We keep hearing the same thing from people with big vegetable gardens: front-tine machines shake them to bits, and the serious ones are too dear. I want us to make a mid-price rear-tine garden tiller, walk-behind and petrol, about 6,000 a year. One person should be able to break old lawn or hard clay with it, and also finish a loose bed, without it running away from them. It should till a strip at least 380 mm wide and 150 mm deep in one pass, at a slow walk (under 2.5 km/h). It has to go through a 650 mm garden gate and weigh no more than 105 kg. It needs a reverse, and the tines must stand still while it backs up.

Letting go of the handle must stop both wheels and tines. Holding the control on should take no more than 50 N, because people do this for an hour. Short and tall users share these machines, so the grips should move by at least 100 mm around a height of 950 mm, without tools. Someone will lean 30 kg on one grip, so allow for that. It lives in wet soil and stones. Hitting a stone should cost the owner a trivial part, not a gearbox, and worn tines should be replaceable at home with ordinary spanners.

The engine is settled: 208 cc, 4.5 kW at 3,600 rpm, with a horizontal 19.05 mm shaft and a 3/16 inch key. The shaft sits 106 mm above the feet. The feet take four M8 bolts on 162 by 80 mm, and the face round the shaft has 5/16-24 UNF holes on a 3 5/8 inch circle. Everything else is open.

---

**What the soil and the engine ask**

The engine gives 4,500 W / 377 rad/s = 11.9 Nm. Tines want some 200 rpm and wheels under 35 rpm, so one engine has to feed two very different reductions. At 18:1 the tines get about 214 Nm. On blades that reach 158 mm, that is 1.35 kN at the tips.

The tyres can hold far less. With the whole 92 kg on them and a grip of 0.75, they spin at 92 × 9.81 × 0.75 × 0.19 m = 129 Nm, or about 680 N at the ground. Tines turning the same way as the wheels can therefore push the machine away from its user in hard ground. Turned against the wheels, they hold it back, though in hard ground the tyres can slip and let them push it toward the user. Loose beds suit forward-turning tines. I need both directions, plus travel alone, neutral and reverse.

**Engine in front, tines behind, one case between**

The engine shaft sits 330 mm ahead of the axle and the tine shaft 381 mm behind it, so the masses balance over the wheels. Iron counterweights under the engine trim the rest.

The gear case is also the chassis: it carries engine, axle, tines, hood and handle. It is about 900 mm long. A casting of that length needs a very large tool, and a separate frame would duplicate its stiffness. Two drawn halves of 3 mm S355 do both jobs, closed by ten M6 screws on a fibre gasket.

The tine shaft is 297 mm from the gear shaft that drives it. A gear train would have to fill about 220 mm between the end gears, which means one idler of that size or three smaller ones, each with its own shaft and bearings. A 15.875 mm pitch roller chain does it with two sprockets. A 9.525 mm chain drives the axle. Both are 50 pitches long.

**One sliding pinion, five gears**

A 14-tooth pinion, 22 mm wide, slides along a hexagonal input shaft past 48-tooth gears of module 2.5:

- Tilling: it meets the tine gear and a wheel gear side by side. The wheels have one more mesh than the tines, so the two turn opposite ways.
- Forward: it meets the wheel gears only.
- Cultivating: it meets a wheel gear and an idler that turns the tines forward.
- Neutral: it meets nothing.
- Reverse: it meets another idler, which backs the wheels at 0.7 of forward speed. The tines are out of mesh.

With the belt's pitch line 2.5 mm below its top, the pulleys give 95.5/27.5 = 3.47:1. The tines then turn at 3,600 / (3.47 × 48/14 × 15/10) = 202 rpm. The wheels turn at 3,600 / (3.47 × (48/14)² × 42/13) = 27 rpm, which is 1.95 km/h on 380 mm tyres.

Tooth ends are pointed, so a gear can go in from rest. A sprung ball in the fork finds one groove for each gear.

**Letting go has to stop everything**

A centrifugal clutch stays engaged at working speed whatever the hand does, so it fails the brief. A slack belt does not. The drive lever pulls an idler onto the belt through a spring. On release a second spring throws the idler off. In tilling the tines can out-push the tyres by 1,350 − 680 = 670 N toward the user, and in cultivating, geared down by another 20/14, by 1,350 × 20/14 − 680 = 1,250 N away from the user. Both are more than a user can hold, so the tine drive needs a torque limiter that slips before the tyres do; the model has none yet. Letting go must also be proved in hard clay with both tine directions before we release the tiller.

The belt runs at 10.4 m/s and must carry 4,500/10.4 = 433 N. The clutch spring ends at 170 N. The wire pulls about 25 mm from the lever's pivot and the hand about 92 mm, so holding takes 170 × 25/92 = 46 N. Cable friction adds to that while squeezing.

**Stones, blades and depth**

Each tine hub is driven by one 8 mm mild-steel clevis pin through the 25 mm shaft. It shears at 24 kN × 12.5 mm = 300 Nm, above the engine's 214 Nm in tilling. In cultivating, the 20-tooth idler raises that to 214 × 20/14 = 306 Nm, so a hub that takes it all can shear its pin without a stone; the limiter must prevent that too. A hairpin holds it, so a new one goes in without tools. The twelve blades are hardened 42CrMo4, each on two M8 bolts. Left and right blades share one flat outline, bent opposite ways.

A pinned stake with a skid sets the depth in seven holes over 210 mm. The lowest hole raises the skid 173 mm above the foot of the tyres, with its tail 640 mm behind the axle. The tines then sink 173 × 381/640 = 103 mm, plus the 6 mm by which they already reach below the tyres: about 109 mm. By then the lower edge of the case, 75 mm below the tine shaft, is already in the soil. Reaching 150 mm with the case clear would need a tine circle of about 450 mm and a hood to match. The 316 mm circle leaves the user a second pass, so it must grow to that size before we order the press tools, and the stake must still lift the tines clear of the ground for travel and reverse. Blade and tyre then need more than 225 + 190 = 415 mm between their shafts, not 383 mm, which makes the case longer and heavier. The model doesn't have these changes yet: it still has the 316 mm circle and the hood, case and stake drawn for it.

**A handle that tilts on teeth**

The column pivots on the case and is held by two toothed locks, 62.5 mm from the pivot. One turn of a lever parts them. Each tooth is 2 degrees, or 33 mm at the grips. Slots end the tilt at 4 degrees each way, so the handle cannot fall.

With 300 N on the end of a grip, the column is weakest where its slot runs past the handle plates. There 253 Nm on 1,330 mm³ gives 190 MPa, so the 38 × 3 mm tube is S355.

**Processes for 6,000 a year**

- Case, hood, rims and pulley halves are drawn, with draft, rounded corners and holes pierced afterwards. Brackets, shields and stakes are blanked, and most of them bent.
- Most gears are hobbed in 16MnCr5 and case-hardened. The second pinion of the wheel drive, the small sprockets, the fork and the handle locks are sintered, which asks for one pressing direction and few levels.
- The belt cover and console are moulded in polypropylene with 3 mm walls and draft. The drive lever and its housing are glass-filled nylon.
- Engine, tyres, belt, chains, bearings, seals and fasteners are bought, and their seats follow standard sizes.

**Order of assembly**

Weld the bearing cups into the case halves, bore them and press in the bushes. Load the right half with fork, shafts, gears and chains, then close it with the left half and press in the seals from outside. Engine, bumper and weights follow, then hood, stakes and tines. Next come the handle, the idler, pulleys, belt and cover. Wheels, levers and cables go on last.

**Check against the brief**

- Tilling width, 380 mm: 427 mm over the blades, but a strip of about 90 mm under the case is not cut directly. Whether the soil breaks up there is to be tested.
- Depth, 150 mm in one pass: **missed**, about 110 mm.
- Speed under 2.5 km/h: met, 1.95 km/h.
- Reverse with still tines: met, the pinion is 13 mm clear of the tine gear.
- Hard ground and loose beds: both tine directions are there; behaviour in soil is to be tested. Not running away: **missed** by sum until the tine drive has its limiter. Cultivating tines turn at only about 140 rpm.
- Gate, 650 mm: met, 546 mm over the tyres.
- Mass, 105 kg: 92 kg as drawn; to be weighed again with the limiter and the larger tines, hood and case.
- Release stops wheels and tines: to be tested on the first machines, because belt length and friction vary. The cable adjuster covers short and worn belts.
- Holding force, 50 N: about 46 N by sum, to be tested. Pulling in takes about 60 N for a moment.
- Grip height: five settings from about 890 to 1,020 mm, without tools, on a level machine. **Missed** at full depth, where it tips back about 16 degrees and the grips drop some 300 mm; the new tine and handle layout must make that up.
- 30 kg on one grip: 190 MPa by sum; to be tested, as twist and welds add to it.
- Stone strike: to be tested; the shear pins should break first, at about 300 Nm on a hub, but gears and chain have yet to be calculated for that load.
- Blade change with ordinary spanners: met, two M8 bolts a blade.
- Engine interface: met, with feet on 162 × 80 mm, a 19.05 mm bore, a 3/16 inch key and face bolts on a 92 mm circle.
- Shaking: not shown; only their thin TPE damps the grips, so their vibration must be measured before release.
- Wet soil: the axle and tine shaft have dust-lip seals, but are only blackened; rust in the hubs needs a trial.
- Mid price: not costed.

One weak spot lies outside these targets. I estimate that the tilling gears' flanks have no reserve beyond about 200 hours of usual work, and that needs an endurance test. The brief must say how many hours are wanted; more than 200 takes wider gears.

design.py (build123d, millimetres) builds the pieces and their assembly, and ends with product, the parts list, where each made piece names the folder of its shop programs. Part 1 of 4:

FILE: design.py
"""Rear-tine garden tiller. Side outlines are (x, z), with x = 0 at the axle and the engine toward -x."""

from functools import cache
from math import acos, asin, atan2, cos, degrees, dist, pi, radians, sin, sqrt, tan

from build123d import *


def polar(p, r, angle):
    return p[0] + r * cos(radians(angle)), p[1] + r * sin(radians(angle))


def heading(p, q):
    return degrees(atan2(q[1] - p[1], q[0] - p[0]))


def meet(p, rp, q, rq):
    """The point rp from p and rq from q, to the left of the line from p to q."""
    d = dist(p, q)
    return polar(p, rp, heading(p, q) + degrees(acos((rp**2 + d**2 - rq**2) / (2 * rp * d))))


def offset_from(p, angle, along, across):
    return polar(polar(p, along, angle), across, angle + 90)


def pitch_radius(pitch, teeth):
    return pitch / 2 / sin(pi / teeth)


def chain_centres(pitch, small, large):
    free = LINKS - (small + large) / 2
    return pitch / 4 * (free + sqrt(free**2 - 2 * ((large - small) / pi) ** 2)) - CHAIN_SLACK


O, SIDES = (0, 0), (-1, 1)
BASE = (Align.CENTER, Align.CENTER, Align.MIN)
ROD_D, ROD_BEND = 8, 10  # latch pins and hinge pin

# Wheels
TYRE_R, TYRE_W, WHEEL_Y, LUGS, LUG_H = 190, 122, 212, 15, 17
AXLE = (0, TYRE_R)
RIM_T = 2
RIM = [(21.2, 0), (71, 0, 4), (72.5, 17, 6), (76.2, 21, 4), (76.6, 40, 6), (89, 42, 4), (92, 51, 6), (98, 53)]  # the tyre's side; 6 x 3.25 inch bead seat
INNER_RIM = [RIM[0], (56, 0, 6), (76.2, 26, 4), RIM[4], (89.5, 42)]  # with the well and the low flange that the tyre goes on over
VALVE, VALVE_HOLE = Plane((66.1, 0, 13), z_dir=(-26, 0, 20.2)), 11.5  # for a TR412 valve
HUB_D, HUB_IN, HUB_OUT, WHEEL_PIN_Y = 42, 130, 234, 141
WHEEL_PIN_L, SHEAR_PIN_L, CLIP_GAP = 50, 40, 1.5  # clevis pins, and their holes' distance from the hub

# Gearbox
MODULE, PRESSURE, BACKLASH, GEAR_W = 2.5, 25, 0.4, 12
PINION_Z, GEAR_Z, IDLER_Z = 14, 48, 20
MESH, IDLER_MESH = (MODULE * (PINION_Z + teeth) / 2 for teeth in (GEAR_Z, IDLER_Z))
LINKS, CHAIN_SLACK, CHAIN_Y = 50, 0.5, -17.8  # the lane leaves 2 mm beside a connecting link
WHEEL_CHAIN = dict(pitch=9.525, roller=5.08, inner=4.8, outer=11, plate=9, small=13, large=42, t=4, hub=28)  # ANSI 35
TINE_CHAIN = dict(pitch=15.875, roller=10.16, inner=9.5, outer=18, plate=15, small=10, large=15, t=8, hub=32)  # ANSI 50
TINES = (381, 152)
FIRST = polar(TINES, chain_centres(TINE_CHAIN["pitch"], TINE_CHAIN["small"], TINE_CHAIN["large"]), 155.3)
SECOND = meet(FIRST, MESH, AXLE, chain_centres(WHEEL_CHAIN["pitch"], WHEEL_CHAIN["small"], WHEEL_CHAIN["large"]))
INPUT = polar(FIRST, MESH, 153)
REVERSE, TINE_IDLER = meet(INPUT, IDLER_MESH, FIRST, MESH), meet(FIRST, MESH, INPUT, IDLER_MESH)
GEAR_SHAFTS = (FIRST, SECOND, REVERSE, TINE_IDLER)
SHAFT_D, JOURNAL_D, GEAR_SHAFT_D, NEEDLE_D, NEEDLE_W, DRIVE_HEX, INPUT_HEX = 25, 15, 15, 21, 12, 26, 17
AXLE_SEAT_D, TINE_HEX, HEX_PLAY, SHAFT_FLOAT = 30, 27, 0.2, 0.4  # the sprockets' seats, and each shaft's play at either bush
PINION_Y, PINION_W, NECK_D = -3.6, 22, 28
SHIFTS = (-28.4, -14.2, 0, 23.5, 35)  # the pinion's way to the left: cultivate, forward, till, neutral, reverse
CUP_D, CUP_BORE, CUP_L, BUSH_L, BUSH_FLANGE, SEAL_W = 44, 35, 34, 25, 2, 7
BUSH_BORE, GREASE_GROOVE = SHAFT_D + 0.15, (SHAFT_D / 2 + 1, 3)  # the bore closes by 0.05 as it is pressed in
INPUT_CUP_L, CUP_LIP, BEARING_W = 18, 1.5, 11
NEEDLE_SEAT, BEARING_SEAT = NEEDLE_D - 0.03, CUP_BORE + 0.02  # HK1512 bearings are pressed in, 6202 bearings slide in
CLAMP_HOLES, CLAMP_HOLE_D = [polar(O, 23, a) for a in (0, 120, 240)], 6.6  # the plate sprockets are held by them for milling

# Case
CASE_T, GASKET_T, HEAD_Y, TAIL_Y, DRAFT = 3, 1, 51, 32, 4
WEB_Y, FACE_Y, AXLE_CUP_Y = GASKET_T / 2 + CASE_T, HEAD_Y + CASE_T, 37
DECK_Z, DECK_Y, NOSE_X, PEAK, SLOPE = 284, 55, -425, (200, 461), 23
KINK = (PEAK[0] - (PEAK[1] - DECK_Z) / tan(radians(SLOPE)), DECK_Z)
INPUT_U = dist(PEAK, INPUT) * cos(radians(heading(PEAK, INPUT) - SLOPE))
SHIFT_ARM, SHIFT_LEVER, RAIL_DEPTH, FORK_TOP, SPINDLE_Y, LEVER_H = 64, 27, 62, 22.5, 19, 27
SPINDLE_D, SPINDLE_HUB_D, SPINDLE_FLOAT, SHIFT_ROD_D, SHIFT_ROD_BEND = 14, 20, 0.4, 10, 15
SPINDLE = offset_from(PEAK, SLOPE, INPUT_U + 6, 0)
RAIL = offset_from(SPINDLE, SLOPE, -SHIFT_ARM, -RAIL_DEPTH)
POCKET = [(AXLE, 75), (TINES, 50), (REVERSE, 32), (offset_from(RAIL, SLOPE, -18, 8), 24)]
CASE_SCREWS = [*(polar(AXLE, 96, a) for a in (165, 210, 255)), (80, 93), (180, 91), (280, 88), polar(TINES, 68, 290), (312, 272), (240, 308), (-77, 311)]
NIPPLE = (150, 160)
INDICATOR_BOLTS = [(22, 42), (44, 32)]
SPINDLE_HOLE = (*offset_from(SPINDLE, SLOPE, 0, -16), -SPINDLE_Y), (*polar(O, 1, SLOPE - 90), 0), SPINDLE_HUB_D + 0.2, 38

# Rows of gears, shafts and shift mechanism
THRUST_T, END_PLAY, SPACER_L, HUB_Y, REVERSE_GEAR_Y = 1, 0.1, 22.9, 26.4, -40.6
TINE_GEAR_Y, ROW_GAP = PINION_Y, THRUST_T + 2 * END_PLAY
WHEEL_GEAR_Y = TINE_GEAR_Y + GEAR_W + ROW_GAP
TINE_IDLER_GEAR_Y = WHEEL_GEAR_Y + 2 * GEAR_W + ROW_GAP
STACK_END = HEAD_Y - THRUST_T - END_PLAY
GEAR_HUBS = [  # shaft, from y, to y: cluster, tine drive, wheel drive, reverse idler, tine idler
    (FIRST, WHEEL_GEAR_Y, STACK_END), (FIRST, -HUB_Y, TINE_GEAR_Y + GEAR_W), (SECOND, -HUB_Y, STACK_END), (REVERSE, REVERSE_GEAR_Y, HUB_Y), (TINE_IDLER, TINE_GEAR_Y, TINE_IDLER_GEAR_Y + GEAR_W)]
SEAT_Y = HEAD_Y + INPUT_CUP_L - CUP_LIP - BEARING_W - 0.3
INPUT_END = SEAT_Y + BEARING_W + 1
TINE_SEAT_Y, SPROCKET_SPACER = TAIL_Y - BUSH_FLANGE - SHAFT_FLOAT, (38, 32)  # the spacers pass over the hexagon's corners
THREAD_L, RAIL_D, BALL_D = 16, 14, 6.5
FORK_Y, FORK_L = SHIFTS[-1] - HEAD_Y, 2 * HEAD_Y - SHIFTS[-1] + SHIFTS[0]  # the case's walls end its travel
FORK_PIN_Z, DETENT_Z, FORK_FOOT, CHEEK_T, FORK_GAP = 25.5, 10, 37, 4, PINION_W + 0.4  # the detent's bore lies clear of the right half, and is filled from below
FORK_REACH = polar(O, dist(RAIL, INPUT), SLOPE - heading(RAIL, INPUT))
FORK_THROAT = FORK_REACH[0] - MODULE * (PINION_Z / 2 + 1) - 2
DETENTS = [HEAD_Y + THREAD_L + FORK_Y + DETENT_Z - s for s in SHIFTS]
DETENT_W, DETENT_DEPTH, DETENT_SPRING_L, BALL_SEAT = 4.6, 1.3, 14, 9.35
ARM_ANGLE, *ARM_ANGLES = (degrees(atan2(SPINDLE_Y - FORK_Y - FORK_PIN_Z + s, SHIFT_ARM)) for s in (0, *SHIFTS))
SHIFT_SWINGS = [a - ARM_ANGLE for a in ARM_ANGLES]
ARM_DEPTH, BUSH_TOP, SPINDLE_PIN_H = 34, 4, 14
SEAL_GROOVE = (38, 2.2, 11.6)  # from the lower end, width, diameter; the journal below it runs in the case's grease
SEAL_LEAD = (0.5, 1.5)  # the lead-in for the O-ring, across and along
POINTER, POINTER_ANGLE = 60, 50

# Engine and frame
CRANK = (-330, DECK_Z + 106)
PTO_D, KEY_W, FOOT_H = 19.05, 4.76, 18  # SAE J609 shaft, 3/4 inch
ENGINE_BOLTS = [(CRANK[0] + x, y) for x in (-66, 96) for y in (-40, 40)]
WEIGHT_BOLT, BRACKET_T = (-377, 233), 3
WEIGHTS = (92, 24)  # left and right; the right one trims the balance
BRACKET_X = (ENGINE_BOLTS[0][0] + ENGINE_BOLTS[2][0]) / 2
BRACKET_BOLT = (2 * BRACKET_X - WEIGHT_BOLT[0], WEIGHT_BOLT[1])
BUMPER_D, BUMPER_Y, BUMPER_TOP, BUMPER_KNEE, BUMPER_FOOT, LUG_BOLT = 25, 70, (-419, 580), (-474, 370), (-474, 134), (-402, 186)
BUMPER_GAP = BUMPER_Y - BUMPER_D / 2
PTO_END, KEY_Y, KEY_L = 134.7, 89, 25.4
PTO_BOLTS, PTO_THREAD = [polar(CRANK, 46, a) for a in (135, 225)], (7.94, 1.058)  # SAE J609 face: 3 5/8 inch bolt circle, 5/16-24 UNF

# Belt drive
BELT_Y, BELT_W, BELT_H, GROOVE, SMALL_R, LARGE_R, PULLEY_T = -94, 12.7, 8, 19, 30, 98, 1.5  # A section belt
SHIELD_Y, SHIELD_T, PULLEY_PIN_Y = -73, 2, -110
KEEPER_R, KEEPER_SLOT = 80, (-24, -17)  # the lower keeper is set to its belt
KEEPERS = [polar(CRANK, KEEPER_R, a) for a in (27, -20)]  # 4 mm off the taut belt
SHIELD_STUDS = [(-52, 228), (155, 312), (10, 334)]
IDLER_PIVOT, IDLER_ARM, IDLER_ANGLE, IDLER_D, CABLE_ARM, CABLE_Y, TAB_W = (-105, 288), 92, 142.5, 64, 62, -44, 22
IDLER = polar(IDLER_PIVOT, IDLER_ARM, IDLER_ANGLE)
CABLE_END = polar(IDLER_PIVOT, CABLE_ARM, SLOPE + 90)
CABLE_H = dist(PEAK, CABLE_END) * sin(radians(heading(PEAK, CABLE_END) - SLOPE))
IDLER_SWING, LEVER_SWING, CLUTCH_GIVE = 8, 32, 5.1  # the give is the clutch spring's
IDLER_BACK, IDLER_RESERVE = 11, 12  # the adjuster sets the swing back for a short belt, and on for a long or worn one
RETURN_L, CLUTCH_SPRING_L, TERMINAL_L = 50, 50, 66
ADJUSTER_IN, ADJUSTER_L, SOCKET_L = 18, 50, 7
STUD_TAIL, STUD_BODY, STUD_HEX, STUD_D, SLEEVE_L, SLEEVE_FLOAT, CLIP_T, ARM_T = 21, 37, 19, 12, 30, 0.5, 1.1, 4
COVER = [(-452, 390, 48), (-245, 212, 130), (172, 200, 80), (188, 408, 55), (25, 466, 80), (-378, 465, 110)]
COVER_WAIST = [(-430, 390, 36), (-262, 256, 90), (-95, 362, 160), (167, 362, 12), (171, 402, 32), (22, 453, 70), (-372, 452, 100)]
COVER_PANEL = [(-412, 393, 22), (-248, 312, 110), (-125, 386, 190), (185, 386, 9), (12, 444, 60), (-45, 438, 100), (-345, 435, 110)]
COVER_T, COVER_DRAFT, COVER_H, COVER_STEP = 3, 3, 55, 7
COVER_TABS = [(0, 0.74), (1, 0.3), (3, 0.3)]  # edge of the outline, and how far along it
PULLEY_W, SET_SCREW_Z, GROOVE_DEPTH, PULLEY_HUB_Y, TAB_HOLE = 18, 26, 11, -78, 15
ARM_Y = -WEB_Y - STUD_BODY - SLEEVE_L + ARM_T

# Tines and hood
TINE_TUBE_D, TINE_TUBE_Y, TINE_TUBE_L, TINE_PLATE_T, SHEAR_PIN_Y, TINE_ANGLE = 33.7, 68, 110, 5, 111, 2
TINE_PLATES = [(92, 60), (130, -60), (168, 0)]  # y, and the angle to the shear pin; the inner blades pass the case by 11 mm
BLADE_T, BLADE_KNEE, BLADE_BEND, BLADE_EDGE, BEVEL, LAND = 5, 68, 24, ((30, 80), (23, 168)), 25, 0.8
BLADE_BOLTS = [(x, 52) for x in (-12, 12)]
HOOD, HOOD_R, HOOD_Y, HOOD_T, HOOD_ARC = (396, 152), 190, 242, 2, (12, 161)
HOOD_BOLTS, HOOD_STUDS = ([(a, y) for y in (-22, 22)] for a in (115, 76))  # the studs, welded under the hood
SIDE_BOLTS = [polar(O, 175, a) for a in (154, 104, 20)]
STAY_ANGLE, STAY_W, STAY_T, STAY_STUDS, STAY_SCREWS = 153, 44, 4, (250, 272), (106, 156)  # studs from the hood's axis, screws from the middle
LEAN, STAKE_W, STAKE_T, STAKE_GAP, STAKE_PITCH = 82, 30, 6, 58, 35  # each hole is about 20 mm of depth
DEPTH_SETTINGS, DRAG_SETTINGS = [k * STAKE_PITCH for k in range(-1, 6)], (-42, 0, 70)  # how far each hole lifts its stake
DRAG_FOOT = offset_from(TINES, LEAN, 0, -85)
DEPTH_FOOT = offset_from(DRAG_FOOT, LEAN, 0, -STAKE_GAP)
GUIDE_T, GUIDE_BOLTS, STOP_D = 4, [(420, 250), (440, 292)], 16
GUIDE_SPACERS = [offset_from(DRAG_FOOT, LEAN, along, -STAKE_GAP / 2) for along in (51, 135)]
STAKE_STOP = offset_from(DEPTH_FOOT, LEAN, 88, -(STAKE_W + STOP_D + 1) / 2)
LATCH_H, LATCH_IN, LATCH_OUT, LATCH_T, LATCH_BOLTS = 20, 8, 68, 3, (31, 52)
LOOP_T, LOOP_R, LOOP_TAB, LOOP_ANGLE, LOOP_W = 2, 4.2, 22, 28, 24
HOOD_LOOP_Y, FLAP_LOOP_Y, FLAP_ANGLE, FLAP_T, FLAP_TEETH = 150, 125, -60, 3, 14
HINGE = offset_from(HOOD, LOOP_ANGLE, HOOD_R + LOOP_T + LOOP_R, -LOOP_TAB)
HOOD_PULL = 72  # the way that the press pulls and punches the hood
RIBS, RIB_W, RIB_H = [(-143, 133, 88), (-125, 133, 35), (-51, 153, -11)], 7, 3  # from x, to x, height above the hood's axis
FLAP_KNEE, FLAP_L, PADS, PAD_H = 146, 226, [(24, y) for y in (-60, 60)], 20
HINGE_PIN_Y = HOOD_LOOP_Y + LOOP_W / 2 + 0.4
STAKE_GRIP, STAKE_BEND, SKID_W, STAKE_HOLE = 2 * STAKE_PITCH, 12, 38, 12
STAKE_PLAY = (STAKE_HOLE - ROD_D) / 2
DRAG_TOP, DRAG_LIFT = 75, 174  # lifted so far, it meets the column
LATCH_STOP = LATCH_IN + LATCH_T + 1.5
LATCH_SEAT, LATCH_PULL = LATCH_STOP + 3.5, 10  # the washer under the spring ends the pull on the first nut
LATCH_SPRING_L = LATCH_OUT - LATCH_T - LATCH_SEAT

# Handle, along and above the column from its lower end
COLUMN, COLUMN_ANGLE, COLUMN_D, BAR_S, PLATE_T = (194, 357), 40, 38, 880, 4
TUBE_T = 3
PLATE_Y = WEB_Y + 0.2
HANDLE_PIVOT, LOCK, HANDLE_BOLT, TILT = (102, 393), (164, 385), (233, 347), 4
LOCK_R, LOCK_WAY = dist(HANDLE_PIVOT, LOCK), heading(HANDLE_PIVOT, LOCK)
JAW, JAW_T, TOOTH_H, TOOTH_PITCH = (22, 34), 4, 1.5, 2  # the toothed locks; a tooth is 2 degrees of tilt, 33 mm at the grips
JAW_BACK = 2 * JAW_T + TOOTH_H - GASKET_T / 2
BAR_D, BAR_Y, BAR_LEG, BAR_RISE, BAR_SPLAY, GRIP_L, HOUSING_AT = 22, 160, 242, 12, 13, 128, 74
SHIFT_PIVOT, SHIFT_ANGLE, SHIFT_L, SHIFT_THROW, SHIFT_GRIP_L = (823, 776), 119.5, 250, 40, 106
SHIFT_KNEE, SHIFT_SPLAY = 64, 10  # room for the fingers beside the console
ROD_KINKS = [(299, -40, 603), (380, -70, 598)]
LEVER_PIVOT, LEVER_NIPPLE = (26, -17), (21, -41.5)
CONSOLE_T, CONSOLE_RIM, CONSOLE_TOP, CONSOLE_APEX, THROTTLE_S = 3, -24, 83, 850, 780
CONSOLE = [(560, -34, 14), (760, -76, 500), (946, -78, 20), (946, 78, 20), (760, 76, 500), (560, 34, 14)]
CONSOLE_SCREWS = [(BAR_S, -52, BAR_D / 2), (BAR_S, 52, BAR_D / 2), (640, 0, COLUMN_D / 2)]
COLUMN_SLOT, COLUMN_L = 80, BAR_S - 3
THROTTLE_SCREWS = (THROTTLE_S - 30, THROTTLE_S + 30)
SHIFT_Y = -COLUMN_D / 2 - 5 - STUD_BODY - SLEEVE_L + ARM_T
LOCK_TIP, LOCK_OUT, LOCK_L, LOCK_ANGLE, LOCK_PITCH, LOCK_TURNS = -20, 79, 74, 88, 1.5, 9
HOUSING_L, LEVER_W = 40, 14
LEVER = [(15.5, -10.8, 4), (15.5, -47.2, 5.5), (27, -47.2, 5), (35, -37, 8), (72, -58, 90), (106, -112, 3), (117, -107, 3), (81, -47.5, 100), (42, -24, 12), (28.5, -11.7, 6)]
WIRE_MOUTH, WIRE_HOLE, WIRE_HOLE_L = (LEVER[0][0], LEVER_NIPPLE[1] + 1.6), 5.5, 3.5  # the wire swings in it as the lever turns
THROTTLE_PIVOT = 34


def stake_pin(foot):
    """Where a stake's middle line passes the latch pin, above the hood."""
    across = dist(HOOD, foot) * sin(radians(heading(HOOD, foot) - LEAN))
    return offset_from(HOOD, LEAN, sqrt((HOOD_R + LATCH_H) ** 2 - across**2), across)


DRAG_PIN, DEPTH_PIN = stake_pin(DRAG_FOOT), stake_pin(DEPTH_FOOT)


# Outlines and plain forms


def rounded(points, closed=True):
    """Lines through the points; a number after a point's two coordinates rounds that corner."""
    return bent_line([Vector(*p[:2]) for p in points], [p[2] if len(p) > 2 else 0 for p in points], closed)


def bent_line(points, radii, closed=False):
    edges, corners = [], []
    for k, (p, r) in enumerate(zip(points, radii)):
        if r:
            a, b = (points[k - 1] - p).normalized(), (points[(k + 1) % len(points)] - p).normalized()
            half = radians(a.get_angle(b)) / 2
            corners.append((p + a * (r / tan(half)), p + (a + b).normalized() * (r / sin(half) - r), p + b * (r / tan(half))))
        else:
            corners.append((p,))
    for k, corner in enumerate(corners):
        if len(corner) > 1:
            edges.append(Edge.make_three_point_arc(*corner))
        if closed or k + 1 < len(corners):
            edges.append(Edge.make_line(corner[-1], corners[(k + 1) % len(corners)][0]))
    return Wire(edges)


def inset(points, by, closed=True):
    """The same corners, moved to the left of the line."""
    moved = []
    for k, p in enumerate(points):
        a, b = heading(points[k - 1], p), heading(p, points[(k + 1) % len(points)])
        a, b = (a if closed or k else b), (b if closed or k + 1 < len(points) else a)
        turn = (b - a + 180) % 360 - 180
        r = p[2] - by * (1 if turn > 0 else -1) if len(p) > 2 and p[2] else 0
        moved.append((*polar(p, by / cos(radians(turn / 2)), a + turn / 2 + 90), max(r, 0)))
    return moved


def outline(points):
    face = Face(rounded(points))
    return face if face.normal_at().Z > 0 else -face


def tangent_angle(a, b):
    return heading(a[0], b[0]) - 90 - degrees(asin((b[1] - a[1]) / dist(a[0], b[0])))


def wrap(circles, grow=0):
    """The outline that a string makes round circles (centre, radius), taken anticlockwise; it passes inside one of negative radius."""
    edges = []
    for before, this, after in zip(circles[-1:] + circles[:-1], circles, circles[1:] + circles[:1]):
        a, b = tangent_angle(before, this), tangent_angle(this, after)
        ends = [polar(this[0], this[1] + grow, angle) for angle in (a, a + (b - a) % 360 / 2 + 180 * (this[1] < 0), b)]
        edges += [Edge.make_three_point_arc(*ends), Edge.make_line(ends[2], polar(after[0], after[1] + grow, b))]
    return Face(Wire(edges))


def holes(points, d):
    with Locations(*points):
        Circle(d / 2, mode=Mode.SUBTRACT)


def cross_hole(z, d, angle=0):
    with Locations(Pos(0, 0, z) * Rot(0, 0, angle) * Rot(0, 90, 0)):
        Cylinder(d / 2, 60, mode=Mode.SUBTRACT)


def prism(face, z0, z1):
    return Solid.extrude(Pos(0, 0, z0) * face, (0, 0, z1 - z0))


def pan(face, z0, z1, draft, radius):
    """A drafted block with a rounded top edge."""
    with BuildPart() as block:
        extrude(Pos(0, 0, z0) * face, z1 - z0, taper=draft)
        if radius:
            fillet(block.faces().sort_by(Axis.Z)[-1].edges(), radius)
    return block.part


def spun(points):
    return Solid.revolve(Plane.XZ * outline(points), 360, Axis.Z)


def tube(d, bore, length):
    part = spun([(bore / 2, 0), (d / 2, 0), (d / 2, length), (bore / 2, length)])
    part.stock = d, bore, length
    return part


def stepped(steps, chamfer=0.8):
    """A shaft's outside from z = 0 up: (diameter, length) for each step, with both ends chamfered."""
    points, z = [], 0
    for d, length in steps:
        points += [(d / 2, z), (d / 2, z + length)]
        z += length
    r0, r1 = points[0][0], points[-1][0]
    return [(r0 - chamfer, 0), (r0, chamfer), *points[1:-1], (r1, z - chamfer), (r1 - chamfer, z)]


def turned(outside, bore=0):
    length = outside[-1][1]
    return spun([*outside, (bore / 2, length), (bore / 2, 0)])


def allowance(t, angle, radius):
    k = 0.38 if radius <= t else 0.43 if radius <= 3 * t else 0.5
    return radians(abs(angle)) * (radius + k * t), k

def folded(flat, t, bends=()):
    """A sheet piece from its blank. A bend (from, to, angle, radius) starts on that line and turns up what lies to its left."""
    part, moves = prism(flat.face(), 0, t), []
    for start, end, angle, radius in bends:
        frame, width = Pos(*start) * Rot(0, 0, heading(start, end)), dist(start, end)
        length = allowance(t, angle, radius)[0]
        axis = Axis((0, 0, t + radius if angle > 0 else -radius), (1 if angle > 0 else -1, 0, 0))
        curve = Solid.revolve(Plane.XZ * outline([O, (width, 0), (width, t), (0, t)]), abs(angle), axis)
        move = frame * Pos(axis.position) * Rot(angle, 0, 0) * Pos(-axis.position) * Pos(0, -length) * frame.inverse()
        pieces = part.cut(frame * Pos(-0.01, 0, -1) * Solid.make_box(width + 0.02, length, t + 2)).solids()
        probe = (frame * Pos(width / 2, length + 0.1, t / 2)).position
        part = (frame * curve).fuse(*(move * p if p.is_inside(probe) else p for p in pieces)).solid()
        moves.append(move)
    part.flat, part.t, part.bends, part.moves = flat.face(), t, bends, moves
    return part


def bent(points, radius, d, wall=0):
    """Rod or tube, bent to one radius at each corner."""
    points = [Vector(p) for p in points]
    with BuildPart() as part:
        with BuildSketch(Plane(points[0], z_dir=points[1] - points[0])):
            Circle(d / 2)
            if wall:
                Circle(d / 2 - wall, mode=Mode.SUBTRACT)
        sweep(path=bent_line(points, [0, *[radius] * (len(points) - 2), 0]))
    part.part.route = points, radius, d, wall
    return part.part


def drilled(part, *bores):
    """Round holes (middle, direction, diameter, length) through a tube or rod; the piece keeps its stock and route."""
    cut = part.cut(*(Solid.make_cylinder(d / 2, length, Plane(Vector(p) - Vector(way).normalized() * (length / 2), z_dir=way)) for p, way, d, length in bores)).solid()
    cut.bores = bores
    for word in ("stock", "route", "outside", "profile", "t"):
        setattr(cut, word, getattr(part, word, None))
    return cut


def shaft(steps, bore=0, chamfer=0.8):
    part = turned(stepped(steps, chamfer), bore)
    part.outside = stepped(steps, chamfer)
    return part


def gear_outline(teeth):
    """Involute teeth, the first on +x."""
    pitch, alpha = MODULE * teeth / 2, radians(PRESSURE)
    base, tip, root = pitch * cos(alpha), pitch + MODULE, pitch - 1.25 * MODULE
    start = max(base, root)

    def half(r):
        roll = acos(min(base / r, 1))
        return degrees((pi * MODULE - BACKLASH) / 4 / pitch + tan(alpha) - alpha - tan(roll) + roll)

    edges = []
    for a in (k * 360 / teeth for k in range(teeth)):
        for s in SIDES:
            edges.append(Edge.make_three_point_arc(*(polar(O, r, a + s * half(r)) for r in (start, (start + tip) / 2, tip))))
            if start > root:
                edges.append(Edge.make_line(*(polar(O, r, a + s * half(r)) for r in (root, start))))
        edges.append(Edge.make_three_point_arc(*(polar(O, tip, a + s * half(tip)) for s in (-1, 0, 1))))
        edges.append(Edge.make_three_point_arc(*(polar(O, root, a + b) for b in (half(root), 180 / teeth, 360 / teeth - half(root)))))
    return Face(Wire(edges))


def sprocket_gap(chain, teeth, angle):
    """Where each flank leaves the roller's seat, and where it ends."""
    centre, wrapped = polar(O, pitch_radius(chain["pitch"], teeth), angle), 62 - 90 / teeth
    lips = [polar(centre, chain["roller"] / 2 + 0.1, angle + 180 - s * wrapped) for s in SIDES]
    return [(lip, polar(lip, 0.36 * chain["pitch"], angle + s * (90 - wrapped))) for s, lip in zip(SIDES, lips)]


def sprocket_outline(chain, teeth):
    """Roller seats, the first on +x, between straight flanks."""
    r, seat, step = pitch_radius(chain["pitch"], teeth), chain["roller"] / 2 + 0.1, 360 / teeth
    corners = [flank for k in range(teeth) for flank in sprocket_gap(chain, teeth, k * step)]
    edges = []
    for k in range(teeth):
        (lip0, top0), (lip1, top1), (_, top2) = corners[2 * k], corners[2 * k + 1], corners[(2 * k + 2) % len(corners)]
        edges += [Edge.make_line(top0, lip0), Edge.make_three_point_arc(lip0, polar(O, r - seat, k * step), lip1), Edge.make_line(lip1, top1), Edge.make_line(top1, top2)]
    return Face(Wire(edges))


def hexagon(flats):
    return outline([polar(O, flats / sqrt(3), a) for a in range(0, 360, 60)])


def disc(d):
    return Face(Wire.make_circle(d / 2))


def levels(stack, bore):
    """Outlines (face, height) one above the other, round a bore."""
    with BuildPart() as part:
        z = 0
        for face, height in stack:
            add(prism(face, z, z + height))
            z += height
        Hole(bore / 2)
    part.part.stack, part.part.bore = stack, bore
    return part.part


def at(y, p=O, turn=0, way=-1):
    """Stands a piece on the side plane at y, over the point p, with its z along y to the left (-1) or right (1)."""
    return Pos(p[0], y, p[1]) * Rot(90, 0, 0) * Rot(0, 0, turn) * Rot(90 + 90 * way, 0, 0)


def upright(p, angle, y=0):
    """A frame at p with its x along the angle, and its z square to that in the side plane."""
    return Pos(p[0], y, p[1]) * Rot(0, -angle, 0)


ON_SLOPE, ON_COLUMN = upright(SPINDLE, SLOPE), upright(COLUMN, COLUMN_ANGLE)


# Case


@cache
def case_form(t):
    """All that lies behind the pressed sheet's inner face (t = 0) or its outer face (t = CASE_T)."""
    z, head, tail = GASKET_T / 2 + t, HEAD_Y + t, TAIL_Y + t
    top = inset([(NOSE_X - 60, DECK_Z), (*KINK, 30), polar(PEAK, 60, SLOPE)], -t, closed=False)
    ramp = inset([(-150, HEAD_Y), (184, HEAD_Y, 15), (212, TAIL_Y, 15), (500, TAIL_Y)], t, closed=False)
    with BuildPart() as pocket:
        add(pan(wrap(POCKET, (HEAD_Y - z) * tan(radians(DRAFT)) + t / cos(radians(DRAFT))), z, head + 5, DRAFT, 0))
        add(Plane.XZ * prism(outline([*ramp, (500, -5), (-150, -5)]), -600, 0), mode=Mode.INTERSECT)
        walls = [f for f in pocket.faces() if 0 < f.normal_at().Z < 0.2]
        fillet([e for f in walls for e in f.edges() if e.bounding_box().min.Z > tail - 0.1], 5 + t)
    with BuildPart() as form:
        add(prism(outline([(NOSE_X - 80, 20), (600, 20), (600, 560), (NOSE_X - 80, 560)]), -20, z))
        add(pocket.part)
        fillet(form.faces().filter_by(Plane.XY).filter_by_position(Axis.Z, z - 0.01, z + 0.01)[0].inner_wires()[0].edges(), 7.5 - t)
        add(prism(outline([*top, (top[-1][0], 550), (top[0][0], 550)]), z, DECK_Y + 5 + t))
        fillet([e for e in form.edges().filter_by_position(Axis.Z, z - 0.01, z + 0.01) if rounded(top, False).distance_to((e @ 0.5).X * Vector(1, 0, 0) + (e @ 0.5).Y * Vector(0, 1, 0)) < 0.01], 6.5 - t)
        r = HOOD_R - HOOD_T - t
        rail = outline([(r - 8, z - 1), (HOOD_R + 30 + t, z - 1), (HOOD_R + 30 + t, 42 + t), (r, 42 + t), (r, z, 6.5 - t), (r - 8, z)])
        add(Pos(*HOOD) * Rot(0, 0, 68 - t / 3) * Solid.revolve(Plane.XZ * rail, 53.5 + 2 * t / 3, Axis.Z))
    return form.part


def case_outline(rim):
    """The web's edge; rim is how far it reaches past the flanges."""
    r, rear = HOOD_R - HOOD_T + rim, [offset_from(TINES, LEAN, along, -69) for along in (-76, 174)]
    if rim > 0:
        relief = [(*polar(HOOD, HOOD_R - 12, a), 3) for a in (120, 124.5)]
        hood = [polar(HOOD, HOOD_R - 12, 70), polar(HOOD, r, 70), polar(HOOD, r / cos(radians(25)), 95), polar(HOOD, r, 120), *relief]
    else:
        hood = [polar(HOOD, r, a) for a in range(70, 125, 9)]
    top = inset([PEAK, KINK, (NOSE_X, DECK_Z)], -rim, closed=False)
    return [(NOSE_X, 172, 15), (-265, 92, 120), (rear[0][0], 76, 55), rear[1], *hood, polar(HOOD, HOOD_R + 3, 124.5), *top]


def case_holes():
    """(point, diameter) of the holes that both halves have in their webs, and in their pockets."""
    web = [*((p, 6.6) for p in CASE_SCREWS), *((p, 9) for p in (*GUIDE_BOLTS, LUG_BOLT)), *((p, 10.5) for p in (WEIGHT_BOLT, BRACKET_BOLT, IDLER_PIVOT, HANDLE_PIVOT))]
    return web, [*((p, 10.1) for p in (*GEAR_SHAFTS, RAIL)), *((p, CUP_D + 0.2) for p in (AXLE, TINES, INPUT))]


def tilt_slot(p):
    """The room that a 10 mm bolt at p needs as the handle tilts."""
    return wrap([(polar(HANDLE_PIVOT, dist(HANDLE_PIVOT, p), heading(HANDLE_PIVOT, p) + s * TILT), 5.5) for s in SIDES])


def jaw_outline(sides=0, ends=0):
    x, y = JAW[0] / 2 + sides, JAW[1] / 2 + ends
    return outline(box_outline(-x, x, -y, y, 3))


def jaw_window():
    return Pos(*LOCK) * Rot(0, 0, LOCK_WAY) * jaw_outline(0.8, 0.2)


def handle_openings(side):
    """The right web holds a toothed lock in a window, and the left one backs it."""
    return [tilt_slot(HANDLE_BOLT), jaw_window() if side > 0 else tilt_slot(LOCK)]


def flange_holes(side):
    """(middle, direction, diameter, length) of the holes in one half's flanges, in its own frame."""
    bores = [((x, DECK_Z, -y), (0, 1, 0), 9, 10) for x, y in ENGINE_BOLTS if y * side > 0]
    bores += [((*polar(HOOD, HOOD_R, a), -y), (*polar(O, 1, a), 0), 9, 12) for a, y in HOOD_BOLTS + HOOD_STUDS if y * side > 0]
    if side > 0:
        bores += [((*polar(SPINDLE, u, SLOPE), -y), (*polar(O, 1, SLOPE + 90), 0), 6.6, 10) for u, y in INDICATOR_BOLTS]
    return bores


@cache
def case_pressing():
    with BuildPart() as half:
        add(case_form(CASE_T))
        add(case_form(0), mode=Mode.SUBTRACT)
        add(prism(outline(case_outline(4)), 0, DECK_Y), mode=Mode.INTERSECT)
        add(Plane.YZ * prism(outline([(PEAK[1] - 60, DECK_Y), (PEAK[1] + 3, 9), (PEAK[1] + 3, DECK_Y)]), 0, 300), mode=Mode.SUBTRACT)
        add(prism(outline([(270, 300), (500, 300), (500, 400), (270, 400)]), 36, 70), mode=Mode.SUBTRACT)
        with BuildSketch():
            for p, d in sum(case_holes(), []):
                with Locations(p):
                    Circle(d / 2)
        extrude(amount=DECK_Y, mode=Mode.SUBTRACT)
    return half.part


def case_half(side):
    return case_pressing().cut(*(prism(face, 0, WEB_Y + 1) for face in handle_openings(side))).solid()


def make_left_case():
    return drilled(case_half(-1), *flange_holes(-1))


def make_right_case():
    return drilled(case_half(1).mirror(Plane.XY), *flange_holes(1), SPINDLE_HOLE, ((*NIPPLE, -HEAD_Y), (0, 0, 1), 6.6, 8))


def make_gasket():
    with BuildSketch() as flat:
        add(outline(case_outline(-7)))
        add([wrap(POCKET, 9), *handle_openings(1)], mode=Mode.SUBTRACT)
        for p, d in case_holes()[0]:
            holes([p], d)
    return folded(flat, GASKET_T)


def make_bearing_cup():
    """The bush goes in from inside the case, up to its flange, and the seal from outside."""
    return shaft([(CUP_D, CUP_L)], CUP_BORE, 0.5)


def make_input_cup():
    outside = stepped([(CUP_D, CASE_T), (CUP_D + 6, INPUT_CUP_L - CASE_T)], 0.5)
    inside = [(BEARING_SEAT / 2 + 1, 0), (BEARING_SEAT / 2, 2), (BEARING_SEAT / 2, INPUT_CUP_L - CUP_LIP), (15, INPUT_CUP_L - CUP_LIP), (15, INPUT_CUP_L)]
    cup = spun(outside + inside[::-1])
    cup.outside, cup.inside = outside, inside
    return cup


def make_bronze_bush():
    """A groove along the bore lets the case's grease in."""
    body = shaft([(40, BUSH_FLANGE), (CUP_BORE + 0.06, BUSH_L)], BUSH_BORE, 0.5)
    with BuildPart() as bush:
        add(body)
        Box(GREASE_GROOVE[0], GREASE_GROOVE[1], BUSH_FLANGE + BUSH_L, align=(Align.MIN, Align.CENTER, Align.MIN), mode=Mode.SUBTRACT)
    bush.part.outside = body.outside
    return bush.part


# Gears and shafts


def through_shaft(seat_d, seat_y, end, pin):
    journal = SHAFT_D - 0.05, end - seat_y
    body = shaft([journal, (seat_d, 2 * seat_y), journal], chamfer=1.5)
    return drilled(body, *(((0, 0, end + s * pin), (1, 0, 0), 8.1, SHAFT_D + 2) for s in SIDES))


def make_axle():
    return through_shaft(AXLE_SEAT_D, AXLE_CUP_Y - BUSH_FLANGE - SHAFT_FLOAT, HUB_OUT, WHEEL_PIN_Y)


def make_tine_shaft():
    """The sprocket slips over the hexagon between the journals, so that it can be renewed."""
    body = through_shaft(SPROCKET_SPACER[1], TINE_SEAT_Y, TINE_TUBE_Y + TINE_TUBE_L, SHEAR_PIN_Y)
    with BuildPart() as part:
        add(body)
        extrude(hexagon(TINE_HEX), 2 * (TINE_TUBE_Y + TINE_TUBE_L), mode=Mode.INTERSECT)
    part.part.outside, part.part.bores = body.outside, body.bores
    return part.part


def plate_sprocket(chain, bore):
    with BuildSketch() as flat:
        add(sprocket_outline(chain, chain["large"]))
        add(bore, mode=Mode.SUBTRACT)
        holes(CLAMP_HOLES, CLAMP_HOLE_D)
    return folded(flat, chain["t"])


def make_axle_sprocket():
    return plate_sprocket(WHEEL_CHAIN, disc(AXLE_SEAT_D + 0.1))


def make_tine_sprocket():
    return plate_sprocket(TINE_CHAIN, hexagon(TINE_HEX + HEX_PLAY))


def make_left_sprocket_spacer():
    return tube(*SPROCKET_SPACER, TINE_SEAT_Y + CHAIN_Y - TINE_CHAIN["t"] / 2)


def make_right_sprocket_spacer():
    return tube(*SPROCKET_SPACER, TINE_SEAT_Y - CHAIN_Y - TINE_CHAIN["t"] / 2)


def make_input_shaft():
    seat = JOURNAL_D + 0.011, INPUT_END - SEAT_Y  # m5, for 6202 bearings
    steps = [seat, (20, 2 * SEAT_Y), seat, (JOURNAL_D - 0.04, 8 - PULLEY_PIN_Y - INPUT_END)]
    with BuildPart() as part:
        add(shaft(steps))
        add(prism(hexagon(INPUT_HEX), 0, 200), mode=Mode.INTERSECT)
    part.part.outside = stepped(steps)
    return drilled(part.part, ((0, 0, INPUT_END - PULLEY_PIN_Y), (1, 0, 0), 6, JOURNAL_D + 2))


def lead_in(teeth):
    """Depth of the 90 degree vee along each tooth gap, and the radii between which its point runs."""
    tip = MODULE * (teeth / 2 + 1)
    return tip * sin(pi / teeth) - 0.1, tip - 2.25 * MODULE + 2, tip + 5


def pointed_gear(teeth, width, flats):
    """Both ends of each tooth are chamfered to a ridge, which turns a standing gear until the teeth slide in."""
    depth, inner, outer = lead_in(teeth)
    vee = pan(wrap([((r, 0), depth + 0.5) for r in (inner, outer)]), -0.5, depth - 0.5, 45, 0)
    with BuildPart() as gear:
        add(prism(gear_outline(teeth), 0, width))
        add(prism(hexagon(flats), 0, width), mode=Mode.SUBTRACT)
        for first in (0.5, 1.5):
            add([end * Rot(0, 0, (first + k) * 360 / teeth) * vee for end in (Pos(), Pos(0, 0, width) * Rot(180, 0, 0)) for k in range(0, teeth, 2)], mode=Mode.SUBTRACT)
    return gear.part


def make_sliding_pinion():
    return pointed_gear(PINION_Z, PINION_W, INPUT_HEX + 0.2)


def make_gear():
    return pointed_gear(GEAR_Z, GEAR_W, DRIVE_HEX)


def make_idler_gear():
    return pointed_gear(IDLER_Z, GEAR_W, DRIVE_HEX)


def make_gear_shaft():
    return shaft([(10, THREAD_L), (GEAR_SHAFT_D - 0.03, 2 * HEAD_Y), (10, THREAD_L)], chamfer=1)


def drive_hex(across=NECK_D):
    """A gear slips over it, and is kept there by a thrust washer."""
    return (hexagon(DRIVE_HEX - 0.2) & disc(across)).face()


def make_cluster_pinion():
    return levels([(drive_hex(), 2 * GEAR_W), (gear_outline(PINION_Z), STACK_END - WHEEL_GEAR_Y - 2 * GEAR_W)], NEEDLE_SEAT)


def make_reverse_idler():
    """Its neck passes the tine gear, and its teeth drive the wheel gear at 0.7 of the forward speed."""
    return levels([(drive_hex(), GEAR_W), (disc(NECK_D), WHEEL_GEAR_Y - REVERSE_GEAR_Y - GEAR_W), (gear_outline(PINION_Z), HUB_Y - WHEEL_GEAR_Y)], NEEDLE_SEAT)


def make_tine_idler():
    """Its neck passes the wheel gears, and its teeth turn the tines the way of the wheels."""
    return levels([(gear_outline(PINION_Z), GEAR_W), (disc(NECK_D), TINE_IDLER_GEAR_Y - TINE_GEAR_Y - GEAR_W), (drive_hex(), GEAR_W)], NEEDLE_SEAT)


def drive_sprocket(chain, gear_y, seat):
    hub, t = disc(chain["hub"]), chain["t"]
    return levels([(hub, CHAIN_Y + HUB_Y - t / 2), (sprocket_outline(chain, chain["small"]), t), (hub, gear_y - CHAIN_Y - t / 2), (seat, GEAR_W)], NEEDLE_SEAT)


def make_wheel_drive_sprocket():
    return drive_sprocket(WHEEL_CHAIN, STACK_END - GEAR_W, drive_hex())


def make_tine_drive_sprocket():
    return drive_sprocket(TINE_CHAIN, TINE_GEAR_Y, drive_hex(TINE_CHAIN["hub"]))


def make_gear_spacer():
    return tube(20, 16, SPACER_L)


def make_long_spacer():
    return tube(20, 16, SPACER_L + HUB_Y + TINE_GEAR_Y)


def make_idler_spacer():
    return tube(20, 16, HEAD_Y + REVERSE_GEAR_Y - THRUST_T - END_PLAY)


# Shift mechanism


def make_shift_rail():
    steps = [(10, THREAD_L), (RAIL_D - 0.06, 2 * HEAD_Y), (10, THREAD_L)]
    outside, r = stepped(steps, 1), steps[1][0] / 2
    vees = [[(r - depth, z + s * (DETENT_W / 2 - depth)) for s, depth in ((-1, 0), (-1, DETENT_DEPTH), (1, DETENT_DEPTH), (1, 0))] for z in sorted(DETENTS)]
    rail = turned(outside[:4] + sum(vees, []) + outside[4:])
    rail.outside, rail.vees = outside, vees
    return rail


def make_shift_fork():
    """Two cheeks straddle the pinion."""
    (x, y), across = FORK_REACH, FORK_GAP + 2 * CHEEK_T
    block = outline([(-11, -FORK_TOP, 4), (11, -FORK_TOP, 4), (11, y + 5), (7.5, FORK_FOOT, 3), (-11, FORK_FOOT, 4)])
    with BuildSketch() as blade:
        add(block)
        add(outline([(10, -12), (x + 4, y - 21, 3), (x + 4, y + 5), (10, y + 5)]))
        holes([FORK_REACH], 20.8)
    blank = levels([(block, FORK_L - across), (blade.face(), across)], RAIL_D)
    with BuildPart() as fork:
        add(blank)
        with Locations((FORK_THROAT, y, FORK_L - CHEEK_T)):
            Box(40, 60, FORK_GAP, align=(Align.MIN, Align.CENTER, Align.MAX), mode=Mode.SUBTRACT)
        with Locations(Plane((0, -FORK_TOP, FORK_PIN_Z), z_dir=(0, -1, 0))):
            Hole(2.985, 12)
        with Locations(Plane((0, FORK_FOOT, DETENT_Z), z_dir=(0, 1, 0))):
            CounterBoreHole(3.4, 4, 15, FORK_FOOT)
    fork.part.stack, fork.part.bore = blank.stack, blank.bore
    return fork.part


def make_spindle_bush():
    """The spindle comes in from below with its O-ring, through the lead-in."""
    r, length = SPINDLE_D / 2, ARM_DEPTH + BUSH_TOP
    bush = spun([(r + SEAL_LEAD[0], 0), (SPINDLE_HUB_D / 2, 0), (SPINDLE_HUB_D / 2, length), (r, length), (r, SEAL_LEAD[1])])
    bush.stock = SPINDLE_HUB_D, SPINDLE_D, length
    return bush


def make_shift_spindle():
    start, width, d = SEAL_GROOVE
    length = ARM_T + SPINDLE_FLOAT + ARM_DEPTH + LEVER_H + ARM_T
    return drilled(shaft([(SPINDLE_D - 0.08, start), (d, width), (SPINDLE_D - 0.08, length - start - width)], chamfer=0.6), ((0, 0, ARM_T + SPINDLE_FLOAT + ARM_DEPTH + SPINDLE_PIN_H), (1, 0, 0), 5, SPINDLE_D + 2))

def make_shift_arm():
    near, far = SHIFT_ARM - 0.5, SHIFT_ARM / cos(radians(ARM_ANGLES[-1])) + 0.5
    with BuildSketch() as flat:
        add(wrap([(O, 13), ((-far, 0), 7.5)]))
        holes([O], SPINDLE_D + 0.1)
        add(wrap([((-r, 0), 3.1) for r in (near, far)]), mode=Mode.SUBTRACT)
    return folded(flat, ARM_T)


def make_lever_hub():
    return drilled(tube(SPINDLE_HUB_D, SPINDLE_D, LEVER_H + ARM_T - BUSH_TOP - SPINDLE_FLOAT), ((0, 0, SPINDLE_PIN_H - BUSH_TOP - SPINDLE_FLOAT), (1, 0, 0), 5, SPINDLE_HUB_D + 2))


def make_shift_lever():
    with BuildSketch() as flat:
        add(wrap([(O, 17), ((0, -SHIFT_LEVER), 12)]))
        add(wrap([(O, 12), (polar(O, POINTER - 3, POINTER_ANGLE), 3)]))
        holes([O], SPINDLE_HUB_D + 0.2)
        holes([(0, -SHIFT_LEVER)], SHIFT_ROD_D + 0.4)
    return folded(flat, ARM_T)


def make_gear_indicator():
    """An arch with a tick for each gear; x points from the spindle to the tick for tilling."""
    foot, half = POINTER, 42
    with BuildSketch() as flat:
        add(outline([(16, -22, 6), (foot - 6, -half, 6), (foot + 14, -half), (foot + 14, half), (foot - 6, half, 6), (16, 8, 6)]))
        with Locations((foot + 14, 0)):
            Ellipse(36, half, mode=Mode.ADD)
        for swing in SHIFT_SWINGS:
            with Locations((foot + 28, (foot + 2) * tan(radians(swing)))):
                SlotOverall(11, 2.5, mode=Mode.SUBTRACT)
        holes([polar(O, dist(O, (u, y - SPINDLE_Y)), heading(O, (u, y - SPINDLE_Y)) - POINTER_ANGLE) for u, y in INDICATOR_BOLTS], 6.6)
    return folded(flat, 2, [((foot, half), (foot, -half), 90, 2)])


# Frame


def make_engine_bracket():
    half, start = 93, DECK_Z - CASE_T - 2 * BRACKET_T - WEIGHT_BOLT[1]
    shelf = start + allowance(BRACKET_T, 90, BRACKET_T)[0] - WEB_Y - 2 * BRACKET_T
    with BuildSketch() as flat:
        add(outline([(-half, -16, 8), (half, -16, 8), (half, shelf + DECK_Y, 5), (-half, shelf + DECK_Y, 5)]))
        holes([(s * (WEIGHT_BOLT[0] - BRACKET_X), 0) for s in SIDES], 11)
        holes([(x - BRACKET_X, shelf + y) for x, y in ENGINE_BOLTS if y > 0], 9)
    return folded(flat, BRACKET_T, [((-half, start), (half, start), 90, BRACKET_T)])


def weight_casting(length):
    shape = outline([(-35, -20, 8), (60, -66, 5), (60, 38, 5), (8, 38, 3), (5, 31, 3), (-21, 31, 3), (-24, 38, 3), (-35, 38, 5)])
    with BuildPart() as weight:
        add(pan(shape, 0, length / 2, 1.2, 0))
        mirror(about=Plane.XY)
    return weight.part


def counterweight(length):
    return drilled(weight_casting(length), ((0, 0, 0), (0, 0, 1), 11, length))


def make_left_counterweight():
    return counterweight(WEIGHTS[0])


def make_right_counterweight():
    return counterweight(WEIGHTS[1])


def make_bumper():
    def corner(p, s):
        return p[0], s * BUMPER_Y, p[1]

    seam = (BUMPER_KNEE[1] + BUMPER_FOOT[1]) / 2
    ends = [corner((BUMPER_FOOT[0], seam + s * 0.4), 1) for s in SIDES]
    return bent([ends[0], corner(BUMPER_FOOT, 1), corner(BUMPER_FOOT, -1), corner(BUMPER_KNEE, -1), corner(BUMPER_TOP, -1), corner(BUMPER_TOP, 1), corner(BUMPER_KNEE, 1), ends[1]], 45, BUMPER_D, 2)


def make_bumper_plate():
    with BuildSketch() as flat:
        add(outline([(BUMPER_FOOT[0] - 10, -BUMPER_GAP, 3), (ENGINE_BOLTS[0][0] + 13, -BUMPER_GAP, 8), (ENGINE_BOLTS[0][0] + 13, BUMPER_GAP, 8), (BUMPER_FOOT[0] - 10, BUMPER_GAP, 3)]))
        holes(ENGINE_BOLTS[:2], 9)
    return folded(flat, 4)


def make_bumper_strap():
    with BuildSketch() as flat:
        RectangleRounded(40, 2 * BUMPER_GAP, 2)
    return folded(flat, 4)


def make_bumper_lug():
    with BuildSketch() as flat:
        add(Pos(*BUMPER_FOOT) * Rot(0, 0, heading(BUMPER_FOOT, LUG_BOLT)) * outline([(6, -14, 1), (dist(BUMPER_FOOT, LUG_BOLT) + 13, -14, 12), (dist(BUMPER_FOOT, LUG_BOLT) + 13, 14, 12), (6, 14, 1)]))
        holes([BUMPER_FOOT], BUMPER_D + 0.2)
        holes([LUG_BOLT], 9)
    return folded(flat, 4)


# Belt drive but for the cover


def groove_half(depth):
    return BELT_W / 2 - depth * tan(radians(GROOVE))


def make_engine_pulley():
    mid = PULLEY_W / 2
    vee = [(SMALL_R, mid - groove_half(0)), (SMALL_R - GROOVE_DEPTH, mid - groove_half(GROOVE_DEPTH)), (SMALL_R - GROOVE_DEPTH, mid + groove_half(GROOVE_DEPTH)), (SMALL_R, mid + groove_half(0))]
    outside = stepped([(2 * SMALL_R, PULLEY_W), (40, 15)], 0.5)
    with BuildPart() as pulley:
        add(turned(outside[:2] + vee + outside[2:], PTO_D))
        with Locations((0, 0, 0)):
            Box(PTO_D / 2 + 2.2, KEY_W + 0.04, 40, align=(Align.MIN, Align.CENTER, Align.MIN), mode=Mode.SUBTRACT)
        with Locations(Plane((0, 20, SET_SCREW_Z), z_dir=(0, 1, 0))):
            Hole(4, 20)
    pulley.part.outside, pulley.part.vees = outside, [vee]
    return pulley.part


def dish(profile, t):
    """A round pressing: the profile is its underside."""
    upper = inset(profile, t, closed=False)
    part = (spun([*profile, *upper[::-1]]) & prism(disc(2 * upper[-1][0]), 0, 100)).solid()
    part.profile, part.t = profile, t
    return part


def make_pulley_half():
    return dish([(13.1, 0), (LARGE_R - BELT_W / 2 / tan(radians(GROOVE)), 0, 6), (LARGE_R + 1, groove_half(-1))], PULLEY_T)


def make_pulley_hub():
    body = shaft([(32, PULLEY_HUB_Y - BELT_Y - PULLEY_T), (26, BELT_Y + PULLEY_T - PULLEY_PIN_Y + 8)], JOURNAL_D, 0.5)
    return drilled(body, ((0, 0, PULLEY_HUB_Y - PULLEY_PIN_Y), (1, 0, 0), 6, 28))


def make_pivot_stud():
    body = shaft([(10, STUD_TAIL), (STUD_HEX + 3, STUD_BODY), (STUD_D - 0.1, SLEEVE_L + SLEEVE_FLOAT), (9, CLIP_T + 0.05), (STUD_D - 0.1, 2.5)])
    with BuildPart() as stud:
        add(body)
        add(prism(hexagon(STUD_HEX), 0, 100), mode=Mode.INTERSECT)
    stud.part.outside = body.outside
    return stud.part


def make_pivot_sleeve():
    return tube(18, STUD_D, SLEEVE_L)


def make_idler_arm():
    """y runs from the pivot to the cable; the tab that the clutch spring presses is bent toward the case."""
    reach = CABLE_Y - ARM_Y - ARM_T + allowance(ARM_T, 90, ARM_T)[0]
    idler, start, low, high = polar(O, IDLER_ARM, IDLER_ANGLE - SLOPE), -2 * ARM_T, CABLE_ARM - TAB_W / 2, CABLE_ARM + TAB_W / 2
    with BuildSketch() as flat:
        add(wrap([(O, 16), ((start - 13, high - 12), 12), (idler, 14)]))
        add(outline([(start - 13, low), (start + reach + TAB_W / 2, low, 6), (start + reach + TAB_W / 2, high, 6), (start - 13, high)]))
        add(outline(box_outline(start, 20, low - 8, low, 0)), mode=Mode.SUBTRACT)
        holes([O], 18.2)
        holes([idler], 10.5)
        holes([(start + reach, CABLE_ARM)], 7)
    return folded(flat, ARM_T, [((start, high), (start, low), -90, ARM_T)])


def make_cable_bracket():
    """An angle on the case's flange, for the cable's adjuster; x runs up the slope."""
    start, half = 2 * ARM_T, TAB_W / 2
    hole = start - allowance(ARM_T, 90, ARM_T)[0] - (CABLE_H - 2 * ARM_T)
    with BuildSketch() as flat:
        add(outline(box_outline(hole - half, 30, -half, half, 5)))
        holes([(hole, 0)], 6.6)
    return folded(flat, ARM_T, [((start, -half), (start, half), 90, ARM_T)])


def cover_tabs():
    """Each tab's middle on the shield's edge, and the way that the edge runs."""
    edge = inset(COVER, COVER_T + 2 * SHIELD_T + 0.25)
    return [(polar(edge[k], share * dist(edge[k][:2], edge[k + 1][:2]), heading(edge[k], edge[k + 1])), heading(edge[k], edge[k + 1])) for k, share in COVER_TABS]


@cache
def make_inner_shield():
    bends = []
    with BuildSketch() as flat:
        add(outline(inset(COVER, COVER_T + 2 * SHIELD_T + 0.25)))
        for p, angle in cover_tabs():
            add(Pos(*p) * Rot(0, 0, angle) * outline([(-12, 2), (-12, -24, 5), (12, -24, 5), (12, 2)]))
            holes([polar(p, TAB_HOLE, angle - 90)], 3.8)
            bends.append((polar(p, 12, angle), polar(p, -12, angle), 90 + COVER_DRAFT, SHIELD_T))
        holes([CRANK, INPUT], 40)
        holes([IDLER_PIVOT], 30)
        holes([KEEPERS[0], *PTO_BOLTS, *SHIELD_STUDS], 9)
        add(wrap([(polar(CRANK, KEEPER_R, a), 4.5) for a in KEEPER_SLOT]), mode=Mode.SUBTRACT)
        add(wrap([(polar(IDLER_PIVOT, IDLER_ARM, IDLER_ANGLE + IDLER_BACK - k / 3 * (IDLER_BACK + IDLER_SWING + IDLER_RESERVE)), 10.5) for k in (3, 2, 1, 0)]), mode=Mode.SUBTRACT)
    return folded(flat, SHIELD_T, bends)


def make_shield_spacer():
    return tube(14, 10, -SHIELD_Y - FACE_Y)


@cache
def cover_form(t):
    """The belt cover's outside (t = 0), or the room in it."""
    with BuildPart() as form:
        add(pan(outline(inset(COVER, t)), 0, COVER_H - t, COVER_DRAFT, 9 - t))
        for k, shape in enumerate((COVER_WAIST, COVER_PANEL)):
            z = COVER_H + k * COVER_STEP - t
            add(pan(outline(inset(shape, t * 0.45)), z, z + COVER_STEP, 40, 0))
        if not t:
            for k in range(4):
                add(pan(wrap([((x, 340 - 27 * k), 3) for x in (-20 + 20 * k, 155 - 6 * k)]), COVER_H, COVER_H + 1.5, 40, 0))
    return form.part


def cover_screws():
    """The frame of each screw's head on the cover's outside."""
    shield = make_inner_shield()
    return [move * Pos(*polar(p, TAB_HOLE, angle - 90), -COVER_T - 0.04) * Rot(180, 0, 0) for (p, angle), move in zip(cover_tabs(), shield.moves)]


def make_belt_cover():
    with BuildPart() as cover:
        add(cover_form(0))
        add(cover_form(COVER_T), mode=Mode.SUBTRACT)
    return drilled(cover.part, *((p.position, Plane(p).z_dir, 5.5, 10) for p in cover_screws()))


# Wheels and tines


def make_outer_rim_half():
    return dish(RIM, RIM_T)


def make_inner_rim_half():
    return drilled(dish(INNER_RIM, RIM_T), (VALVE.origin, VALVE.z_dir, VALVE_HOLE, 8))


def make_wheel_hub():
    return drilled(shaft([(HUB_D, HUB_OUT - HUB_IN)], SHAFT_D + 0.2), ((0, 0, WHEEL_PIN_Y - HUB_IN), (1, 0, 0), 8.1, HUB_D + 2))


def make_tine_tube():
    return drilled(tube(TINE_TUBE_D, TINE_TUBE_D - 8, TINE_TUBE_L), ((0, 0, SHEAR_PIN_Y - TINE_TUBE_Y), (1, 0, 0), 8.1, 36))
